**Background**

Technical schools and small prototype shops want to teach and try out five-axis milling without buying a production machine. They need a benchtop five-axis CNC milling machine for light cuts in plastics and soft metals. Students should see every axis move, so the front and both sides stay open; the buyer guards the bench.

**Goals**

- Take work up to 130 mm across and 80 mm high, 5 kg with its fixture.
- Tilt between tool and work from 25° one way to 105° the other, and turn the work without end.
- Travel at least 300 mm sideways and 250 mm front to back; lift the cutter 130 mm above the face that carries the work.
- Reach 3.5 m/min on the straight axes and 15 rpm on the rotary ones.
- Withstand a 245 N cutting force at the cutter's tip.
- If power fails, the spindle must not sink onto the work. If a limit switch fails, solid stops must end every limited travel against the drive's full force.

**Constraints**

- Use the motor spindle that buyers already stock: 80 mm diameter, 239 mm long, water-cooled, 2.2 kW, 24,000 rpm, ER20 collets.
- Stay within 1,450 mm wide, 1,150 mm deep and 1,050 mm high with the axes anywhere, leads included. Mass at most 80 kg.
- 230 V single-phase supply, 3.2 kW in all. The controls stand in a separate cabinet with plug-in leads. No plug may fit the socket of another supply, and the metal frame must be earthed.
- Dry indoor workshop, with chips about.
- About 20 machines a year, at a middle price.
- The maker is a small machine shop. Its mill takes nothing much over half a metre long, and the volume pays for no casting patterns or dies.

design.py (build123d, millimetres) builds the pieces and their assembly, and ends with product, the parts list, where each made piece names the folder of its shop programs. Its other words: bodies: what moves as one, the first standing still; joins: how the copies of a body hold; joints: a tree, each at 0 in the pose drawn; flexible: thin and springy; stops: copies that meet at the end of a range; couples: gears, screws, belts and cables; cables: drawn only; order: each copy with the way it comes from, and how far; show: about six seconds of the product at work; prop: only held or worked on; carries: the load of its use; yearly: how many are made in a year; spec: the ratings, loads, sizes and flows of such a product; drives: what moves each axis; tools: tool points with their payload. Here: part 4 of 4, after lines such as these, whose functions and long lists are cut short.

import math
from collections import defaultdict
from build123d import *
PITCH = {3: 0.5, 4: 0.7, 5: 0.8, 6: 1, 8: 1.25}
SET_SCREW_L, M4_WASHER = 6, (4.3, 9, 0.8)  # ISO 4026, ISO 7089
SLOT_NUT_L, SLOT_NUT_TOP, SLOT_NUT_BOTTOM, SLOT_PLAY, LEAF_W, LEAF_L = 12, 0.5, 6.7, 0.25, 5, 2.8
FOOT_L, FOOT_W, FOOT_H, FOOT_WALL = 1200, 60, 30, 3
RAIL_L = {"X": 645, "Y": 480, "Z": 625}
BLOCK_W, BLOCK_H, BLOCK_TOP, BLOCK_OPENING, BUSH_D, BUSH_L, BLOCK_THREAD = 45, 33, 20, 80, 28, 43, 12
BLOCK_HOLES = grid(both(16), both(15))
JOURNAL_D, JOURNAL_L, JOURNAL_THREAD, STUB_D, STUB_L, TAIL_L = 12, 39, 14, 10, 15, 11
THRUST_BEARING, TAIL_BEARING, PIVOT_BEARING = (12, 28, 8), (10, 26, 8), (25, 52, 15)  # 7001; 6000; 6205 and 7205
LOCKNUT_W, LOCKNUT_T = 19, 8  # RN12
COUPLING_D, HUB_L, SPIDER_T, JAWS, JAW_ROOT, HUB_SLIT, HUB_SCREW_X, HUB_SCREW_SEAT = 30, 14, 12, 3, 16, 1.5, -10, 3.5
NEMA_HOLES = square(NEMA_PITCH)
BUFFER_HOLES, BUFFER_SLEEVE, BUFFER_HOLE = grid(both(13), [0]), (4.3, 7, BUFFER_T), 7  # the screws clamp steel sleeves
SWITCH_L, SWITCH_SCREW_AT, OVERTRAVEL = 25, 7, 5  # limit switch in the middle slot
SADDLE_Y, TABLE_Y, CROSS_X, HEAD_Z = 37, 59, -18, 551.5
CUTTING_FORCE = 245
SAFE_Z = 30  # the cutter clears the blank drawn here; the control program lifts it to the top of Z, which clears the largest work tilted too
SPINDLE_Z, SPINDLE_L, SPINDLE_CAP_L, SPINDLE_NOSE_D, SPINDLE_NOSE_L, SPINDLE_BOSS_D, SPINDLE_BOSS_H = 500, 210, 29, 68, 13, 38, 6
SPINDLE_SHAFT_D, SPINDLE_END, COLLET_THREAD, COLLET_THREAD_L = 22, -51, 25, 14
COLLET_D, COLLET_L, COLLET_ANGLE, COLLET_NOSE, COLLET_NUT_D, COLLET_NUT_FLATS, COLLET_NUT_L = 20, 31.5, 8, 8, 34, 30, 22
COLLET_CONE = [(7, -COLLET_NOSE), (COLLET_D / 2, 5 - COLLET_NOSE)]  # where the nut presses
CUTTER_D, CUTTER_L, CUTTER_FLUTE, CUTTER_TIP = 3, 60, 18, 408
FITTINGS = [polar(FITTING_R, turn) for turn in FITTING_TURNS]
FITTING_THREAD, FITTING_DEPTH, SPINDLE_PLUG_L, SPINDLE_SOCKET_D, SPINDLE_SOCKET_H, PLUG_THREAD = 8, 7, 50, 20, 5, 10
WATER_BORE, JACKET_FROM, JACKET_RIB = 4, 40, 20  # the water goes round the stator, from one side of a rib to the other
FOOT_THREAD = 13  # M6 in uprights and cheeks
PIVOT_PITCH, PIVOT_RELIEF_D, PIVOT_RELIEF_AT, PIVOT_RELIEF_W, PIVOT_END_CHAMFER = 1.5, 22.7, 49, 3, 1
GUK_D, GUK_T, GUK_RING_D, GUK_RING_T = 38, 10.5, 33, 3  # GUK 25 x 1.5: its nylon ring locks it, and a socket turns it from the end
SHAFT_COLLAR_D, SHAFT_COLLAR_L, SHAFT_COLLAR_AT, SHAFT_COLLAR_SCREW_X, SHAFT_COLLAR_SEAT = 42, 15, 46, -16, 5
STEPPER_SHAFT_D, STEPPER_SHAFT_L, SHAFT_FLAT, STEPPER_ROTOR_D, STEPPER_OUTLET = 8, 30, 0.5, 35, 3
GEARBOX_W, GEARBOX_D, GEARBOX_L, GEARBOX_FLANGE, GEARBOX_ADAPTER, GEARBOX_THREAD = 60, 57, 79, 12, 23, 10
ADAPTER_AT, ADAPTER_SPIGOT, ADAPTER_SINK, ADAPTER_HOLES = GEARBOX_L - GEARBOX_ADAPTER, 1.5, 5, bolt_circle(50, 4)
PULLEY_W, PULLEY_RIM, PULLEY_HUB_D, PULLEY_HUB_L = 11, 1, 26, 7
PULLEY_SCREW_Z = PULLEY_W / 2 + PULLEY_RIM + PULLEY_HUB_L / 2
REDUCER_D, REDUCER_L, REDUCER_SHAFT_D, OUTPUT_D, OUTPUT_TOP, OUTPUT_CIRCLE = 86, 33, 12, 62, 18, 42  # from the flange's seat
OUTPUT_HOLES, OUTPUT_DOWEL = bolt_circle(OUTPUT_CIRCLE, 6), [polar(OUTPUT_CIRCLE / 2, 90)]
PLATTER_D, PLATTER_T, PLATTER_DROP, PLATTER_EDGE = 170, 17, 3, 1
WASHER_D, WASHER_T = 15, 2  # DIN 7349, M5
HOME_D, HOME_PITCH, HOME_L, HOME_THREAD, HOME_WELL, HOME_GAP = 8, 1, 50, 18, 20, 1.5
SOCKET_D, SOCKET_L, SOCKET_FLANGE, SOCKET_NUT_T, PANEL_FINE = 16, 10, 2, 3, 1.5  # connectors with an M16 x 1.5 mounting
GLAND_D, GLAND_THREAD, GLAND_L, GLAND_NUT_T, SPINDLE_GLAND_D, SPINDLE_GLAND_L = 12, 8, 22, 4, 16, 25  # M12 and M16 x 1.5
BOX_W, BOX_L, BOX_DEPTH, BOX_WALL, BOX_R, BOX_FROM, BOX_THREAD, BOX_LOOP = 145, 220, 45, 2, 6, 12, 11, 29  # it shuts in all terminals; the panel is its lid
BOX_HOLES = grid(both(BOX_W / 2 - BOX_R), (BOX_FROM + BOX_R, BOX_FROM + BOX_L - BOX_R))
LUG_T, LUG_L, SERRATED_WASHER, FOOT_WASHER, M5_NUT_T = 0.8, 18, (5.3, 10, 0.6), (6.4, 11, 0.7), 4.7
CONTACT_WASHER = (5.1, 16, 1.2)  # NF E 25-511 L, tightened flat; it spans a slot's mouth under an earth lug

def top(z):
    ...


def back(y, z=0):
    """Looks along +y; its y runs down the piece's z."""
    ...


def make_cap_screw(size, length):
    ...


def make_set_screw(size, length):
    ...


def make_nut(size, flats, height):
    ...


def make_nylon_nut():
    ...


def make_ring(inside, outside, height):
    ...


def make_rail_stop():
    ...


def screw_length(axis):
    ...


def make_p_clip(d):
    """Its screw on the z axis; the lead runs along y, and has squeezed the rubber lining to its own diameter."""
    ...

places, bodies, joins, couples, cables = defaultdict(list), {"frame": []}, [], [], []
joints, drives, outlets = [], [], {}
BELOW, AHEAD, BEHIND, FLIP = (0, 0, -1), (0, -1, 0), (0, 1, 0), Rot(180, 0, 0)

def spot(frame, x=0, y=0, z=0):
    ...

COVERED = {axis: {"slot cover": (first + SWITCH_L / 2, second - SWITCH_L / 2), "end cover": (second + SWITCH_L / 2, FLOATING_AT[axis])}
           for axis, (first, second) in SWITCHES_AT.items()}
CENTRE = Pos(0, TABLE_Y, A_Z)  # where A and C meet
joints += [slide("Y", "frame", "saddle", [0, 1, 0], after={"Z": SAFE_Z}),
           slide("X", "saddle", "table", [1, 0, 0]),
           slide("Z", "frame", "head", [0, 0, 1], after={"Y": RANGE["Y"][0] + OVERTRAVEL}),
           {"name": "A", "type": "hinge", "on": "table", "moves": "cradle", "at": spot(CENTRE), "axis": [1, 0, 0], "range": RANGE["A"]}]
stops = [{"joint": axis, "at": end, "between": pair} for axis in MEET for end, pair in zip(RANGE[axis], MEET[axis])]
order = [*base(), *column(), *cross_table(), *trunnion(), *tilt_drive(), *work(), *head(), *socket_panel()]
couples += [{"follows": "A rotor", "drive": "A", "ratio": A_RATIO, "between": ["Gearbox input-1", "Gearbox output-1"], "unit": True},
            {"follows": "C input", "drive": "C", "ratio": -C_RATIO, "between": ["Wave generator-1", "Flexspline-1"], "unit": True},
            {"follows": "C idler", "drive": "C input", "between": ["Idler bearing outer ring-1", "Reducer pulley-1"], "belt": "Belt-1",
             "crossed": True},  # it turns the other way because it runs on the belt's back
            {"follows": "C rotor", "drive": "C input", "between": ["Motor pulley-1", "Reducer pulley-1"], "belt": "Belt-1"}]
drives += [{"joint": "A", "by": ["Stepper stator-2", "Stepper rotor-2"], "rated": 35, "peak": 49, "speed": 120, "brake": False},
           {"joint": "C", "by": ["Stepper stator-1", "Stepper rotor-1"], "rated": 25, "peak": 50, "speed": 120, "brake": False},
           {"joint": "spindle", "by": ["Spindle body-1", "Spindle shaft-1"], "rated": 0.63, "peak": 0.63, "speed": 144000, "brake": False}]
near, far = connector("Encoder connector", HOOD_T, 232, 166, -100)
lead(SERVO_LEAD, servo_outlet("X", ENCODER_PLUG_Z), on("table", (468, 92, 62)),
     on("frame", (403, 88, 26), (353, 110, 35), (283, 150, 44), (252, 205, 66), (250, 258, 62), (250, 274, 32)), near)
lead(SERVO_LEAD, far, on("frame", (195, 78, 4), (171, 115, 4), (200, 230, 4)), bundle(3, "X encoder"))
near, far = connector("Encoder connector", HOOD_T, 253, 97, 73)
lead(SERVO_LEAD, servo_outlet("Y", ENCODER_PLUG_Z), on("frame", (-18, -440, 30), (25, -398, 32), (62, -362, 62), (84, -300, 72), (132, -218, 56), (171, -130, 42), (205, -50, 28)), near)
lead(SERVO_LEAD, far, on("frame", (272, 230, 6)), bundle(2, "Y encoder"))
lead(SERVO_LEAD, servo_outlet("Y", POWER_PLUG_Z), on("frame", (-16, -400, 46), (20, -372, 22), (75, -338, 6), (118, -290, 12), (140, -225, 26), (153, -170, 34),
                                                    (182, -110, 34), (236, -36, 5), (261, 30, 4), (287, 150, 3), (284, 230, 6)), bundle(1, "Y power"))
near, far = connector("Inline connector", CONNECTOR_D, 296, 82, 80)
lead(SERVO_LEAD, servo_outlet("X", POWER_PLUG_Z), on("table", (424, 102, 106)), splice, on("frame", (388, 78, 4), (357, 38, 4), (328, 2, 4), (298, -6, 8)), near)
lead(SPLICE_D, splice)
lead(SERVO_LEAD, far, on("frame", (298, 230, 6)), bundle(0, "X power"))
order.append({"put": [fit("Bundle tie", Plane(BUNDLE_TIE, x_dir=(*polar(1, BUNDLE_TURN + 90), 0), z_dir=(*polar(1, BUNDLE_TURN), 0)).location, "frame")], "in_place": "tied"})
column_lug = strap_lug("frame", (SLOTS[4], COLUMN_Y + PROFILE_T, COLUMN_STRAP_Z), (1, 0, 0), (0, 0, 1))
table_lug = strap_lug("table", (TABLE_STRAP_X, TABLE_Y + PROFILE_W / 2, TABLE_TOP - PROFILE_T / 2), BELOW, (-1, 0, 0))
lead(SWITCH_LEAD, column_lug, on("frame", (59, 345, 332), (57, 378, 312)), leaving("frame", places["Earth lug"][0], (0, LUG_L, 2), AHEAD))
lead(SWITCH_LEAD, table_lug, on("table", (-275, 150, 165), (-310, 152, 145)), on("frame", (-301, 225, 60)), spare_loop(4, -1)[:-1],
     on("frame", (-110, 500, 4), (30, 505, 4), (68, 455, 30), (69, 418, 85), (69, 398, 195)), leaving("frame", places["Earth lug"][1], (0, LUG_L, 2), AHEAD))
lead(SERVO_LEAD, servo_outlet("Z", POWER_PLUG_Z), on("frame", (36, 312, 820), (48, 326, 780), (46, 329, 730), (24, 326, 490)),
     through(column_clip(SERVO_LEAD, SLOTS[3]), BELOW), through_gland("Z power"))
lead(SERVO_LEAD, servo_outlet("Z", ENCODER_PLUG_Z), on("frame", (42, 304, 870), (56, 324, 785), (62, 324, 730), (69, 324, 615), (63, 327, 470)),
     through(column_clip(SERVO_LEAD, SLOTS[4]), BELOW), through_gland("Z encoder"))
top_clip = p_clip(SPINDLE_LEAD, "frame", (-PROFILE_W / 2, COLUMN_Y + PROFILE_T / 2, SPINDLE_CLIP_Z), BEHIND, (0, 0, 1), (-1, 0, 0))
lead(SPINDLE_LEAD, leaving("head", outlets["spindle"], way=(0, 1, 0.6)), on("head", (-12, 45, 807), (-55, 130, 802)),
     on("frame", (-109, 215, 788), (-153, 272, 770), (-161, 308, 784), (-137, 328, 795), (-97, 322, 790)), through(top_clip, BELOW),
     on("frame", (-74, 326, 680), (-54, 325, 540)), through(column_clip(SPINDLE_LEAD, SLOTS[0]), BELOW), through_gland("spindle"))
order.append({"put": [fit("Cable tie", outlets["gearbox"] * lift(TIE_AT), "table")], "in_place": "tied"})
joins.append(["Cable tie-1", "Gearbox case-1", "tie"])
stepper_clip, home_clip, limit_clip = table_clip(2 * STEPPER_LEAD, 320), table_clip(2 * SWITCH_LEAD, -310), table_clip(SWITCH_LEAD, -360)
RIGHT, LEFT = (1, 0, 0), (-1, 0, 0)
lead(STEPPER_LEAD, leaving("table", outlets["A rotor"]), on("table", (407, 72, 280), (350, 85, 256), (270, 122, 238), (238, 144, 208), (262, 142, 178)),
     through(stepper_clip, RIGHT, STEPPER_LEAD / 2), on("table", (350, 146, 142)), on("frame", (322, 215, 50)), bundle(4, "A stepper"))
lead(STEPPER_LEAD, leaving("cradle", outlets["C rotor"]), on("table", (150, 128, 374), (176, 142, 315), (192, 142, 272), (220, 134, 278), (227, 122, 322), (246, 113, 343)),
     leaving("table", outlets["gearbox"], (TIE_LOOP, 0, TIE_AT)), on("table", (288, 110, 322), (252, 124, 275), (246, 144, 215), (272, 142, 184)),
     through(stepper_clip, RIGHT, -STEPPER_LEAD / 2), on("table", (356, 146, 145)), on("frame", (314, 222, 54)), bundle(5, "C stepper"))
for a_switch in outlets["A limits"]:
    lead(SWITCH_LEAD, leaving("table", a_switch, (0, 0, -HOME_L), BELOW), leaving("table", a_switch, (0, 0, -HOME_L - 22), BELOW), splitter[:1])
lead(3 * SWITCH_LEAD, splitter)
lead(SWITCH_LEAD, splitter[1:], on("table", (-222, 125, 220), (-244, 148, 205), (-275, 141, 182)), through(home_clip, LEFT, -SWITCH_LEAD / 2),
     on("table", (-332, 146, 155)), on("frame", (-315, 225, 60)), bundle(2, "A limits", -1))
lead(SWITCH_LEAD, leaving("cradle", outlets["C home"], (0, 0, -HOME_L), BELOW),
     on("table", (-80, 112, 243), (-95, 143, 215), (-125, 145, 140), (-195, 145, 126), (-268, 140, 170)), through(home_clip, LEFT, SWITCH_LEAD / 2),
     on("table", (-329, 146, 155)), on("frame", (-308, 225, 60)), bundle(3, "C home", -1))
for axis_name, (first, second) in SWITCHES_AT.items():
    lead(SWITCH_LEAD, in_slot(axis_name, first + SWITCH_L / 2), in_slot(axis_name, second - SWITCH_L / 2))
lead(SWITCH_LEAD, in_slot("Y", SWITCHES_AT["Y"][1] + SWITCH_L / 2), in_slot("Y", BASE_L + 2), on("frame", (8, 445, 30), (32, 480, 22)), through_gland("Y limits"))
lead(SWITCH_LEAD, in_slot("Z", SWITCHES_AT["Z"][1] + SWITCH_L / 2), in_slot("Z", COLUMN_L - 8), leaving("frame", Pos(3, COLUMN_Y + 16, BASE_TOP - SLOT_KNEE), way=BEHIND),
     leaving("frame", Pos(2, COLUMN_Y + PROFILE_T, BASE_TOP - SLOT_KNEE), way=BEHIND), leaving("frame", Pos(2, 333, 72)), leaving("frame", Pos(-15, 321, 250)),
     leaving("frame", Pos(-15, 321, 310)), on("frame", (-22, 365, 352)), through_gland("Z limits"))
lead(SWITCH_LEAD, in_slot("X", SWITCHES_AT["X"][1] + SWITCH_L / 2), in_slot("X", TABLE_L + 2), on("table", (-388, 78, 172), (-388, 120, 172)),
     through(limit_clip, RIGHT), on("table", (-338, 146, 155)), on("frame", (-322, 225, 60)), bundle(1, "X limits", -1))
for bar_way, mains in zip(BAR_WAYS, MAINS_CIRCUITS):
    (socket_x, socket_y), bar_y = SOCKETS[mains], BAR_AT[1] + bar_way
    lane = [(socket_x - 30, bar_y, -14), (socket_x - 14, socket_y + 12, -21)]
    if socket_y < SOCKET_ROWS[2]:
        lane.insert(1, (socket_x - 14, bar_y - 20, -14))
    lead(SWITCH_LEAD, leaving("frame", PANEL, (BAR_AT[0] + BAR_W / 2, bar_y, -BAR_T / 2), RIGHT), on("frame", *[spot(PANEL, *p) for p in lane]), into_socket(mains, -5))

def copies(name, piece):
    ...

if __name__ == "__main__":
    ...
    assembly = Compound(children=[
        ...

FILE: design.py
        *copies("Contact washer", make_ring(*CONTACT_WASHER)),  # Contact washer
        *copies("Foot washer", make_ring(*FOOT_WASHER)),  # Foot washer
        *copies("Buffer sleeve", make_ring(*BUFFER_SLEEVE)),  # Buffer sleeve
        *copies("P-clip 3", make_p_clip(3)),  # P-clip 3
        *copies("P-clip 6", make_p_clip(6)),  # P-clip 6
        *copies("P-clip 8", make_p_clip(8)),  # P-clip 8
        *copies("P-clip 10", make_p_clip(10)),  # P-clip 10
        *copies("Nut M4", make_nylon_nut()),  # Nut M4
        *copies("Switch nut", make_nut(HOME_D, 13, 4)),  # Switch nut
        *copies("Socket nut", make_nut(SOCKET_D, 19, SOCKET_NUT_T)),  # Socket nut
        *copies("Washer M4", make_ring(*M4_WASHER)),  # Washer M4
        *copies("Clamping washer", make_ring(5.3, WASHER_D, WASHER_T)),  # Clamping washer
        *copies("Rail stop", make_rail_stop()),  # Rail stop
        *copies("Set screw M3x6", make_set_screw(3, 6)),  # Set screw M3x6
        *copies("Set screw M4x6", make_set_screw(4, 6)),  # Set screw M4x6
        *copies("Screw M3x8", make_cap_screw(3, 8)),  # Screw M3x8
        *copies("Screw M3x25", make_cap_screw(3, 25)),  # Screw M3x25
        *copies("Screw M4x12", make_cap_screw(4, 12)),  # Screw M4x12
        *copies("Screw M4x16", make_cap_screw(4, 16)),  # Screw M4x16
        *copies("Screw M5x10", make_cap_screw(5, 10)),  # Screw M5x10
        *copies("Screw M5x12", make_cap_screw(5, 12)),  # Screw M5x12
        *copies("Screw M5x14", make_cap_screw(5, 14)),  # Screw M5x14
        *copies("Screw M5x16", make_cap_screw(5, 16)),  # Screw M5x16
        *copies("Screw M5x20", make_cap_screw(5, 20)),  # Screw M5x20
        *copies("Screw M5x25", make_cap_screw(5, 25)),  # Screw M5x25
        *copies("Screw M5x30", make_cap_screw(5, 30)),  # Screw M5x30
        *copies("Screw M5x35", make_cap_screw(5, 35)),  # Screw M5x35
        *copies("Screw M5x40", make_cap_screw(5, 40)),  # Screw M5x40
        *copies("Screw M6x10", make_cap_screw(6, 10)),  # Screw M6x10
        *copies("Screw M6x12", make_cap_screw(6, 12)),  # Screw M6x12
        *copies("Screw M6x16", make_cap_screw(6, 16)),  # Screw M6x16
        *copies("Screw M6x20", make_cap_screw(6, 20)),  # Screw M6x20
        *copies("Screw M6x35", make_cap_screw(6, 35)),  # Screw M6x35
        *copies("Bright screw M5x16", make_cap_screw(5, 16)),  # Bright screw M5x16
        *copies("Bright screw M5x8", make_cap_screw(5, 8)),  # Bright screw M5x8
        *copies("Bright screw M5x25", make_cap_screw(5, 25)),  # Bright screw M5x25
        *copies("Bright screw M6x12", make_cap_screw(6, 12)),  # Bright screw M6x12
        *copies("Bright screw M6x30", make_cap_screw(6, 30)),  # Bright screw M6x30
    ])


def made(name, material, finish):
    return {name: {"folder": name.lower().replace(" ", "_"), "material": material, "finish": finish}}


def unit(bought, *parts):
    """The parts of one bought unit: (name, material, finish, grams, threads...)."""
    return {name: {"bought": bought, "material": material, "finish": finish, "grams": grams, **({"threads": threads} if threads else {})}
            for name, material, finish, grams, *threads in parts}


def thread(d, pitch, z0, z1, male=False):
    return {"male": male, "d": d, "pitch": pitch, "from": [0, 0, z0], "to": [0, 0, z1]}


def tapped(face, points, size, depth, pitch=None):
    return [{"male": False, "d": size, "pitch": pitch or PITCH[size], "from": spot(face.location, x, y), "to": spot(face.location, x, y, -depth)} for x, y in points]


def pulley_thread(shaft_d):
    return tapped(back(PULLEY_HUB_D / 2, PULLEY_SCREW_Z), [(0, 0)], 4, (PULLEY_HUB_D - shaft_d) / 2)


ALUMINIUM, EXTRUDED, STEEL, BEARING_STEEL, STAINLESS = "aluminium 6061-T6", "aluminium 6063-T6", "steel C45", "bearing steel 100Cr6", "stainless steel 304"
MILLED, ANODISED, BLACK_ANODISED, BLACKENED = "aluminium", "anodised aluminium", "#1b1b1e anodised", "blackened steel"
pieces = {}
for piece in ("Foot", "Base beam", "Column", "Table"):
    pieces |= made(piece, EXTRUDED, ANODISED)
for piece in ("Right gusset", "Left gusset", "Saddle", "Nut housing", "Motor plate", "Z motor plate", "Head", "Spindle clamp", "Trunnion base",
              "Upright", "Idle upright", "Gearbox plate", "Idle cover", "Cheek", "Cradle floor", "Reducer collar", "Platter", "Stop block"):
    pieces |= made(piece, ALUMINIUM, MILLED)
for piece in ("Carriage plate", "Motor bracket"):
    pieces |= made(piece, ALUMINIUM, BLACK_ANODISED)
for piece in ("Fixed support", "Floating support", "Bearing retainer", "Bearing spacer", "Pivot shaft", "Idle pivot", "Idler pin"):
    pieces |= made(piece, STEEL, BLACKENED)
pieces |= made("Buffer", "rubber NBR", "black rubber") | made("Socket panel", "aluminium 5052-H32", MILLED)
for axis_name, rail_l in RAIL_L.items():
    pieces |= unit(f"supported round rail SBR16 x {rail_l}, cut and drilled", (f"{axis_name} rail support", EXTRUDED, ANODISED, round(0.85 * rail_l)),
                   (f"{axis_name} rail shaft", "hardened shaft steel", "chrome", round(1.55 * rail_l)))
    pieces |= unit(f"ball screw SFU1605 C7 x {screw_length(axis_name) + JOURNAL_L + STUB_L + TAIL_L} with nut, ends machined for BK12 and BF12",
                   (f"{axis_name} ball screw", BEARING_STEEL, "chrome", round(1.36 * screw_length(axis_name) + 50),
                    thread(JOURNAL_D, 1, JOURNAL_L - JOURNAL_THREAD, JOURNAL_L, male=True)),
                   (f"{axis_name} ball nut", BEARING_STEEL, "steel", 180))
    for cover_name, (cover_from, cover_to) in COVERED[axis_name].items():
        pieces[f"{axis_name} {cover_name}"] = {"bought": f"cover strip for slot 8, cut to {cover_to - cover_from:g}", "material": "PP", "finish": "#a8aaad plastic",
                                               "grams": round(0.01 * (cover_to - cover_from), 1), "flexible": True}
for nut_size in (5, 6):
    pieces |= unit(f"self-holding T-slot nut M{nut_size}, slot 8, serrated for earthing",
                   (f"Slot nut M{nut_size}", "mild steel S235", "zinc steel", 6, thread(nut_size, PITCH[nut_size], -SLOT_NUT_TOP, -SLOT_NUT_BOTTOM)))
for clip_d in (3, 6, 8, 10):
    pieces |= unit(f"lined cable P-clip DIN 3016, {clip_d} mm, for M5", (f"P-clip {clip_d}", "steel DC01", "black plastic", 3))
PANEL_SOCKET = ("brass C360", "chrome", 18, thread(SOCKET_D, PANEL_FINE, 0, -SOCKET_L, male=True))
for piece in places:
    kind, _, screw_size = piece.rpartition(" ")
    if kind in ("Screw", "Bright screw", "Set screw"):
        pieces[piece] = {"bought": f"{'ISO4026' if kind == 'Set screw' else 'ISO4762'} {screw_size}", "finish": "zinc steel" if kind == "Bright screw" else BLACKENED}

product = {
    "name": "Five-axis benchtop CNC milling machine",
    "yearly": 20,
    "pieces": {
        **pieces,
        **unit("open linear ball bearing block SBR16UU", ("Guide block", EXTRUDED, ANODISED, 95, *tapped(back(BLOCK_TOP), BLOCK_HOLES, 5, BLOCK_THREAD)),
               ("Guide bush", BEARING_STEEL, BLACKENED, 55)),
        **unit("angular contact ball bearing 7001 2RS, 12 x 28 x 8, matched in pairs", ("Thrust bearing inner ring", BEARING_STEEL, "steel", 7),
               ("Thrust bearing outer ring", BEARING_STEEL, "steel", 15)),
        **{f"Tail bearing {ring} ring": {"bought": "BEARING 6000"} for ring in ("inner", "outer")},
        **{f"Pivot bearing {ring} ring": {"bought": "BEARING 6205"} for ring in ("inner", "outer")},
        **unit("angular contact ball bearing 7205 B 2RS, 25 x 52 x 15, matched back to back for 300 N of preload",
               ("Locating bearing inner ring", BEARING_STEEL, "steel", 45), ("Locating bearing outer ring", BEARING_STEEL, "steel", 85)),
        **unit("ball bearing 62201 2RS, 12 x 32 x 14", ("Idler bearing inner ring", BEARING_STEEL, "steel", 16), ("Idler bearing outer ring", BEARING_STEEL, "steel", 33)),
        **unit("bearing locknut RN12, M12 x 1, with its locking screw", ("Screw locknut", STEEL, BLACKENED, 14, thread(JOURNAL_D, 1, 0, LOCKNUT_T))),
        **unit("self-locking bearing locknut GUK M25 x 1.5, with nylon insert", ("Pivot locknut", STEEL, "zinc steel", 35, thread(PIVOT_BEARING[0], PIVOT_PITCH, 0, GUK_T))),
        **unit("slit clamping collar 22 x 42 x 15, for M6",
               ("Shaft collar", STEEL, BLACKENED, 105, *tapped(back(-HUB_SLIT / 2, SHAFT_COLLAR_L / 2), [(SHAFT_COLLAR_SCREW_X, 0)], 6, 12))),
        **unit("blanking plug for an 11 mm hole", ("Hole plug", "TPE", "black plastic", 0.3)),
        **unit("polyurethane buffer sleeve 8 x 12 x 10", ("Tilt buffer", "TPU", "black rubber", 0.8)),
        **unit("jaw coupling 30 x 40 with clamp hubs, bores 10 and 14, 7 N m",
               *[(hub, ALUMINIUM, MILLED, 27, *tapped(back(-HUB_SLIT / 2, HUB_L / 2), [(HUB_SCREW_X, 0)], 4, 9)) for hub in ("Screw hub", "Motor hub")],
               ("Spider", "TPU", "#b4233c plastic", 5)),
        **unit("AC servo motor 60 mm, 400 W, 200 V 2.6 A, 1.27 N m, with 17-bit encoder and 24 V brake",
               ("Servo case", ALUMINIUM, "black paint", 1300), ("Servo rotor", STEEL, "steel", 400), ("Servo screw", STEEL, "zinc steel", 0.8)),
        **unit("stepper motor NEMA 23 x 115, 3 N m, 4.2 A, shaft 8 x 30", ("Stepper front bell", "aluminium A380", MILLED, 100),
               ("Stepper stator", "electrical steel M400-50A", "black paint", 950), ("Stepper rear bell", "aluminium A380", MILLED, 100),
               ("Stepper rotor", STEEL, "steel", 450)),
        **unit("planetary gearbox 60 mm, two stages, 25:1, 40 N m, 80 at a stall, for NEMA 23",
               ("Gearbox case", STEEL, "black paint", 520, *tapped(top(ADAPTER_AT), ADAPTER_HOLES, 3, GEARBOX_THREAD)),
               ("Gearbox adapter", ALUMINIUM, "black paint", 180, *tapped(top(GEARBOX_ADAPTER), NEMA_HOLES, 4, GEARBOX_THREAD)),
               ("Gearbox output", STEEL, "steel", 350), ("Gearbox input", STEEL, "steel", 50)),
        # Pilot 86 and output circle 42 of a size 25 unit; flange and threads differ from maker to maker
        **unit("strain wave reducer size 25, 30:1, 27 N m, 50 at peak, 95 at a stall, with crossed-roller bearing and input shaft", ("Reducer case", STEEL, BLACKENED, 1000),
               ("Flexspline", STEEL, "steel", 450, *tapped(top(OUTPUT_TOP), OUTPUT_HOLES, 6, FOOT_THREAD)), ("Wave generator", STEEL, "steel", 200)),
        **unit("timing pulley HTD 5M, 28 teeth, bore 8", ("Motor pulley", ALUMINIUM, MILLED, 55, *pulley_thread(STEPPER_SHAFT_D))),
        **unit("timing pulley HTD 5M, 70 teeth, bore 12", ("Reducer pulley", ALUMINIUM, MILLED, 330, *pulley_thread(REDUCER_SHAFT_D))),
        **unit("timing belt HTD 535-5M-9", ("Belt", "rubber CR", "black rubber", 16)),
        **unit("V-ring seal VA-60, NBR", ("Platter seal", "rubber NBR", "black rubber", 7)),
        **unit("Hall limit switch for slot 8, 24 V, normally closed",
               ("Limit switch", "PA6-GF30", "black plastic", 4, *tapped(top(-SLOT_NUT_TOP), [(0, SWITCH_SCREW_AT)], 3, SLOT_NUT_BOTTOM - SLOT_NUT_TOP))),
        **unit("Hall proximity switch M8 x 1 x 50, unipolar, 24 V", ("Home switch", STAINLESS, "steel", 12, thread(HOME_D, HOME_PITCH, 0, -HOME_L, male=True))),
        **unit("water-cooled spindle motor 80 x 239, 2.2 kW, 220 V 8 A, 24000 rpm, ER20", ("Spindle body", STAINLESS, "stainless steel", 3300),
               ("Spindle cap", ALUMINIUM, "#c01830 anodised", 250, *tapped(top(SPINDLE_CAP_L), FITTINGS, FITTING_THREAD, FITTING_DEPTH + 2, 1)),
               ("Spindle socket", "zinc", "chrome", 25, thread(SPINDLE_SOCKET_D, 1, SPINDLE_SOCKET_H - SOCKET_FLANGE, SPINDLE_SOCKET_H + PLUG_THREAD, male=True)),
               ("Spindle shaft", STEEL, "steel", 1350, thread(COLLET_THREAD, 1.5, SPINDLE_END, SPINDLE_END + COLLET_THREAD_L, male=True))),
        **unit("four-pin round plug 20 mm, 500 V 25 A", ("Spindle plug", "zinc", "chrome", 50, thread(SPINDLE_SOCKET_D, 1, 0, PLUG_THREAD))),
        **unit("dust cap with strap for a 20 mm socket", ("Dust cap", "rubber", "black rubber", 4)),
        **unit("hose fitting M8 x 1 for 8 mm tube", ("Water fitting", "brass C360", "chrome", 15, thread(FITTING_THREAD, 1, 0, -FITTING_DEPTH, male=True))),
        **unit("collet ER20, 3 mm", ("Collet", "spring steel", "steel", 45)),
        **unit("collet nut ER20 A, M25 x 1.5", ("Collet nut", STEEL, BLACKENED, 65, thread(COLLET_THREAD, 1.5, COLLET_CONE[1][1], COLLET_NUT_L - COLLET_NOSE))),
        **unit("HSS ball end mill 3 x 60, two flutes", ("Cutter", "tool steel O1", "steel", 3)),  # O1 stands for high-speed steel
        **unit("keyed 7/8 inch power panel connector, three poles and earth pin, 600 V 10 A", ("Inverter socket", *PANEL_SOCKET)),
        **unit("keyed M12 power panel connector, M-coded, five poles and earth pin, 630 V 8 A", ("Power socket", *PANEL_SOCKET)),
        **unit("keyed M12 power panel connector, T-coded, four poles, 63 V 12 A", ("Stepper socket", *PANEL_SOCKET)),
        **unit("keyed M12 panel connector, X-coded, eight poles, shielded, 50 V 0.5 A", ("Encoder socket", *PANEL_SOCKET)),
        **unit("keyed M12 panel connector, A-coded, five poles, 60 V 4 A", ("Signal socket", *PANEL_SOCKET)),
        **unit("die-cast terminal box 220 x 145 x 45 with its seal, IP54",
               ("Terminal box", "aluminium A380", MILLED, 380, *tapped(top(0), BOX_HOLES, 4, BOX_THREAD))),
        **unit("brass earth bar, four ways", ("Earth bar", "brass C360", "brass", 38)),
        **unit("panel nut M16 x 1.5", ("Socket nut", "brass C360", "chrome", 3, thread(SOCKET_D, PANEL_FINE, 0, SOCKET_NUT_T))),
        **unit("gland nut M12 x 1.5", ("Gland nut", "PA6", "black plastic", 1, thread(GLAND_D, PANEL_FINE, 0, GLAND_NUT_T))),
        "Cable gland": {"bought": "GLAND M12", "finish": "black plastic"},
        "Spindle gland": {"bought": "GLAND M16", "finish": "black plastic"},
        **unit("ring terminal M5 for the earth wire", ("Earth lug", "copper", "zinc steel", 1.5)),
        **unit("serrated washer DIN 6798 A 5.3", ("Serrated washer", "spring steel", "zinc steel", 0.3)),
        **unit("serrated contact washer NF E 25-511 L, M5", ("Contact washer", "spring steel", "zinc steel", 1.7)),
        **unit("serrated washer DIN 6798 A 6.4", ("Foot washer", "spring steel", "zinc steel", 0.4)),
        "Earth nut": {"bought": "ISO4032 M5"},
        **unit("cable tie 3.6 x 250", ("Cable tie", "PA6", "white plastic", 1)),
        **unit("cable tie 3.6 x 100", ("Bundle tie", "PA6", "white plastic", 0.5)),
        **unit("keyed in-line round connector, plug and socket, six poles, 250 V 10 A", ("Inline connector", "PA6-GF30", "black plastic", 70)),
        **unit("D-sub 9 in-line connector, plug and socket with hoods, 50 V", ("Encoder connector", "ABS", "black plastic", 45)),
        **unit("spacer sleeve 4.3 x 7 x 6", ("Buffer sleeve", "mild steel S235", "zinc steel", 1)),
        **unit("self-adhesive polyurethane buffer pad 10 x 10 x 2", ("Rail stop", "TPU", "black rubber", 0.25)),
        # Blank and pin are the user's workpiece, which the maker neither makes nor sells
        "Blank": {"bought": "turned plastic blank 80 x 55", "material": "acetal (POM)", "finish": "#e6dcb4 plastic", "grams": 305, "prop": True},
        "Magnet": {"bought": "MAGNET 6x3"},
        "Circlip": {"bought": "circlip DIN 471 10 x 1", "material": "spring steel", "finish": BLACKENED, "grams": 0.4, "flexible": True},
        "Pivot circlip": {"bought": "circlip DIN 471 25 x 1.2", "material": "spring steel", "finish": BLACKENED, "grams": 1.9, "flexible": True},
        "Dowel": {"bought": "ISO2338 5x12"},
        "Big dowel": {"bought": "ISO2338 8x24"},
        **unit("diamond locating pin 5 x 12, hardened, head g6, shank m6", ("Diamond pin", "tool steel O1", "steel", 1.6)),
        "Blank pin": {"bought": "ISO2338 8x30", "prop": True},
        "Nut M4": {"bought": "ISO10511 M4"},
        "Switch nut": {"bought": "ISO4035 M8x1"},
        "Washer M4": {"bought": "ISO7089 M4"},
        **unit("heavy washer DIN 7349 M5", ("Clamping washer", STEEL, BLACKENED, 2.4)),
    },
    "bodies": bodies,
    "joins": joins,
    "joints": joints,
    "stops": stops,
    "couples": couples,
    "drives": drives,
    "tools": [{"on": "Platter-1", "at": spot(CENTRE, z=-PLATTER_DROP), "payload_kg": 5},
              {"on": "Cutter-1", "at": [0, 0, CUTTER_TIP], "payload_kg": 0.1}],

    # All supplies come from the control cabinet, which is left out, to the socket panel:
    #   230 V AC behind a 25 A breaker, an RCD and a latching contactor: three 400 W servo drivers (2.6 A, 7.8 A at peak) and the 2.2 kW inverter (8 A, 400 Hz, torque limited to 72 %),
    #     each with its own overload trip
    #   48 V DC, fused at 6.3 A, behind the same contactor: the stepper drivers, set to 3.2 A rms a phase for A and 2.4 A for C
    #   24 V DC, fused at 2 A: three brakes (0.3 A each, from the drivers' brake outputs) and nine Hall switches; 5 V from each servo driver: its encoder
    # CIRCUITS gives each lead its gland and socket; a servo's power lead also carries its brake. No plug fits the socket of another supply (SOCKET_KINDS).
    # The cabinet's earth wire goes between the lower stud's two nuts. From the bar, each mains socket has an earth wire, and column and table a 4 mm2 strap.
    # Base and feet are bonded through the bare panel and gussets by the serrated slot nuts and washers, which cut through the anodising.
    # Servo leads 4 x 0.5 + 2 x 0.25 mm2 and spindle lead 4 x 1 mm2, each with its earth core; steppers 4 x 0.5 mm2; encoder leads shielded.
    # The switches go to inputs of the motion board. The stop button or a mains failure drops the contactor until it is reset, and the brakes fall in.
    # A and C have no brake, and are homed again after a stop; the cradle's own 2.2 N m can at most swing it back toward level.
    # The spindle needs 2 l/min of water through its two fittings; hoses, pump and flow switch belong with the cabinet.
    "cables": cables,
    "order": order,
    "show": [{"move": {"Z": SAFE_Z, "X": -30}, "seconds": 0.5},
             {"move": {"X": 25, "Y": -TABLE_Y}, "seconds": 0.9},
             {"move": {"Z": -12.5, "spindle": 1440}, "seconds": 0.65},
             {"move": {"C": 90, "spindle": 3600}, "seconds": 0.75},
             {"move": {"Z": SAFE_Z}, "seconds": 0.65},
             {"move": {"A": 90, "X": 0, "Y": -19}, "seconds": 0.75},
             {"move": {"Z": -24.5, "spindle": 5040}, "seconds": 0.85},
             {"move": {"C": 180, "spindle": 7200}, "seconds": 0.75},
             {"move": {"Z": 60, "X": 85, "Y": -70}, "seconds": 1.3}],
    "carries": [{"on": ["Platter-1"], "newtons": 50}],
    "spec": {"grams": 72000,
             "size": [FOOT_L, None, 950],
             "flows": [{"of": "water", "bar": 1, "bore": WATER_BORE, "in": spot(places["Water fitting"][0], z=22), "out": spot(places["Water fitting"][1], z=22)}],
             "volts": 230, "watts": 3200,
             "loads": [*[{"on": "Spindle body-1", "newtons": CUTTING_FORCE, "way": way, "at": [0, 0, CUTTER_TIP]} for way in (RIGHT, BEHIND)],
                       {"on": "Platter-1", "newtons": CUTTING_FORCE, "way": BELOW, "at": spot(CENTRE, z=-PLATTER_DROP)}]},
}
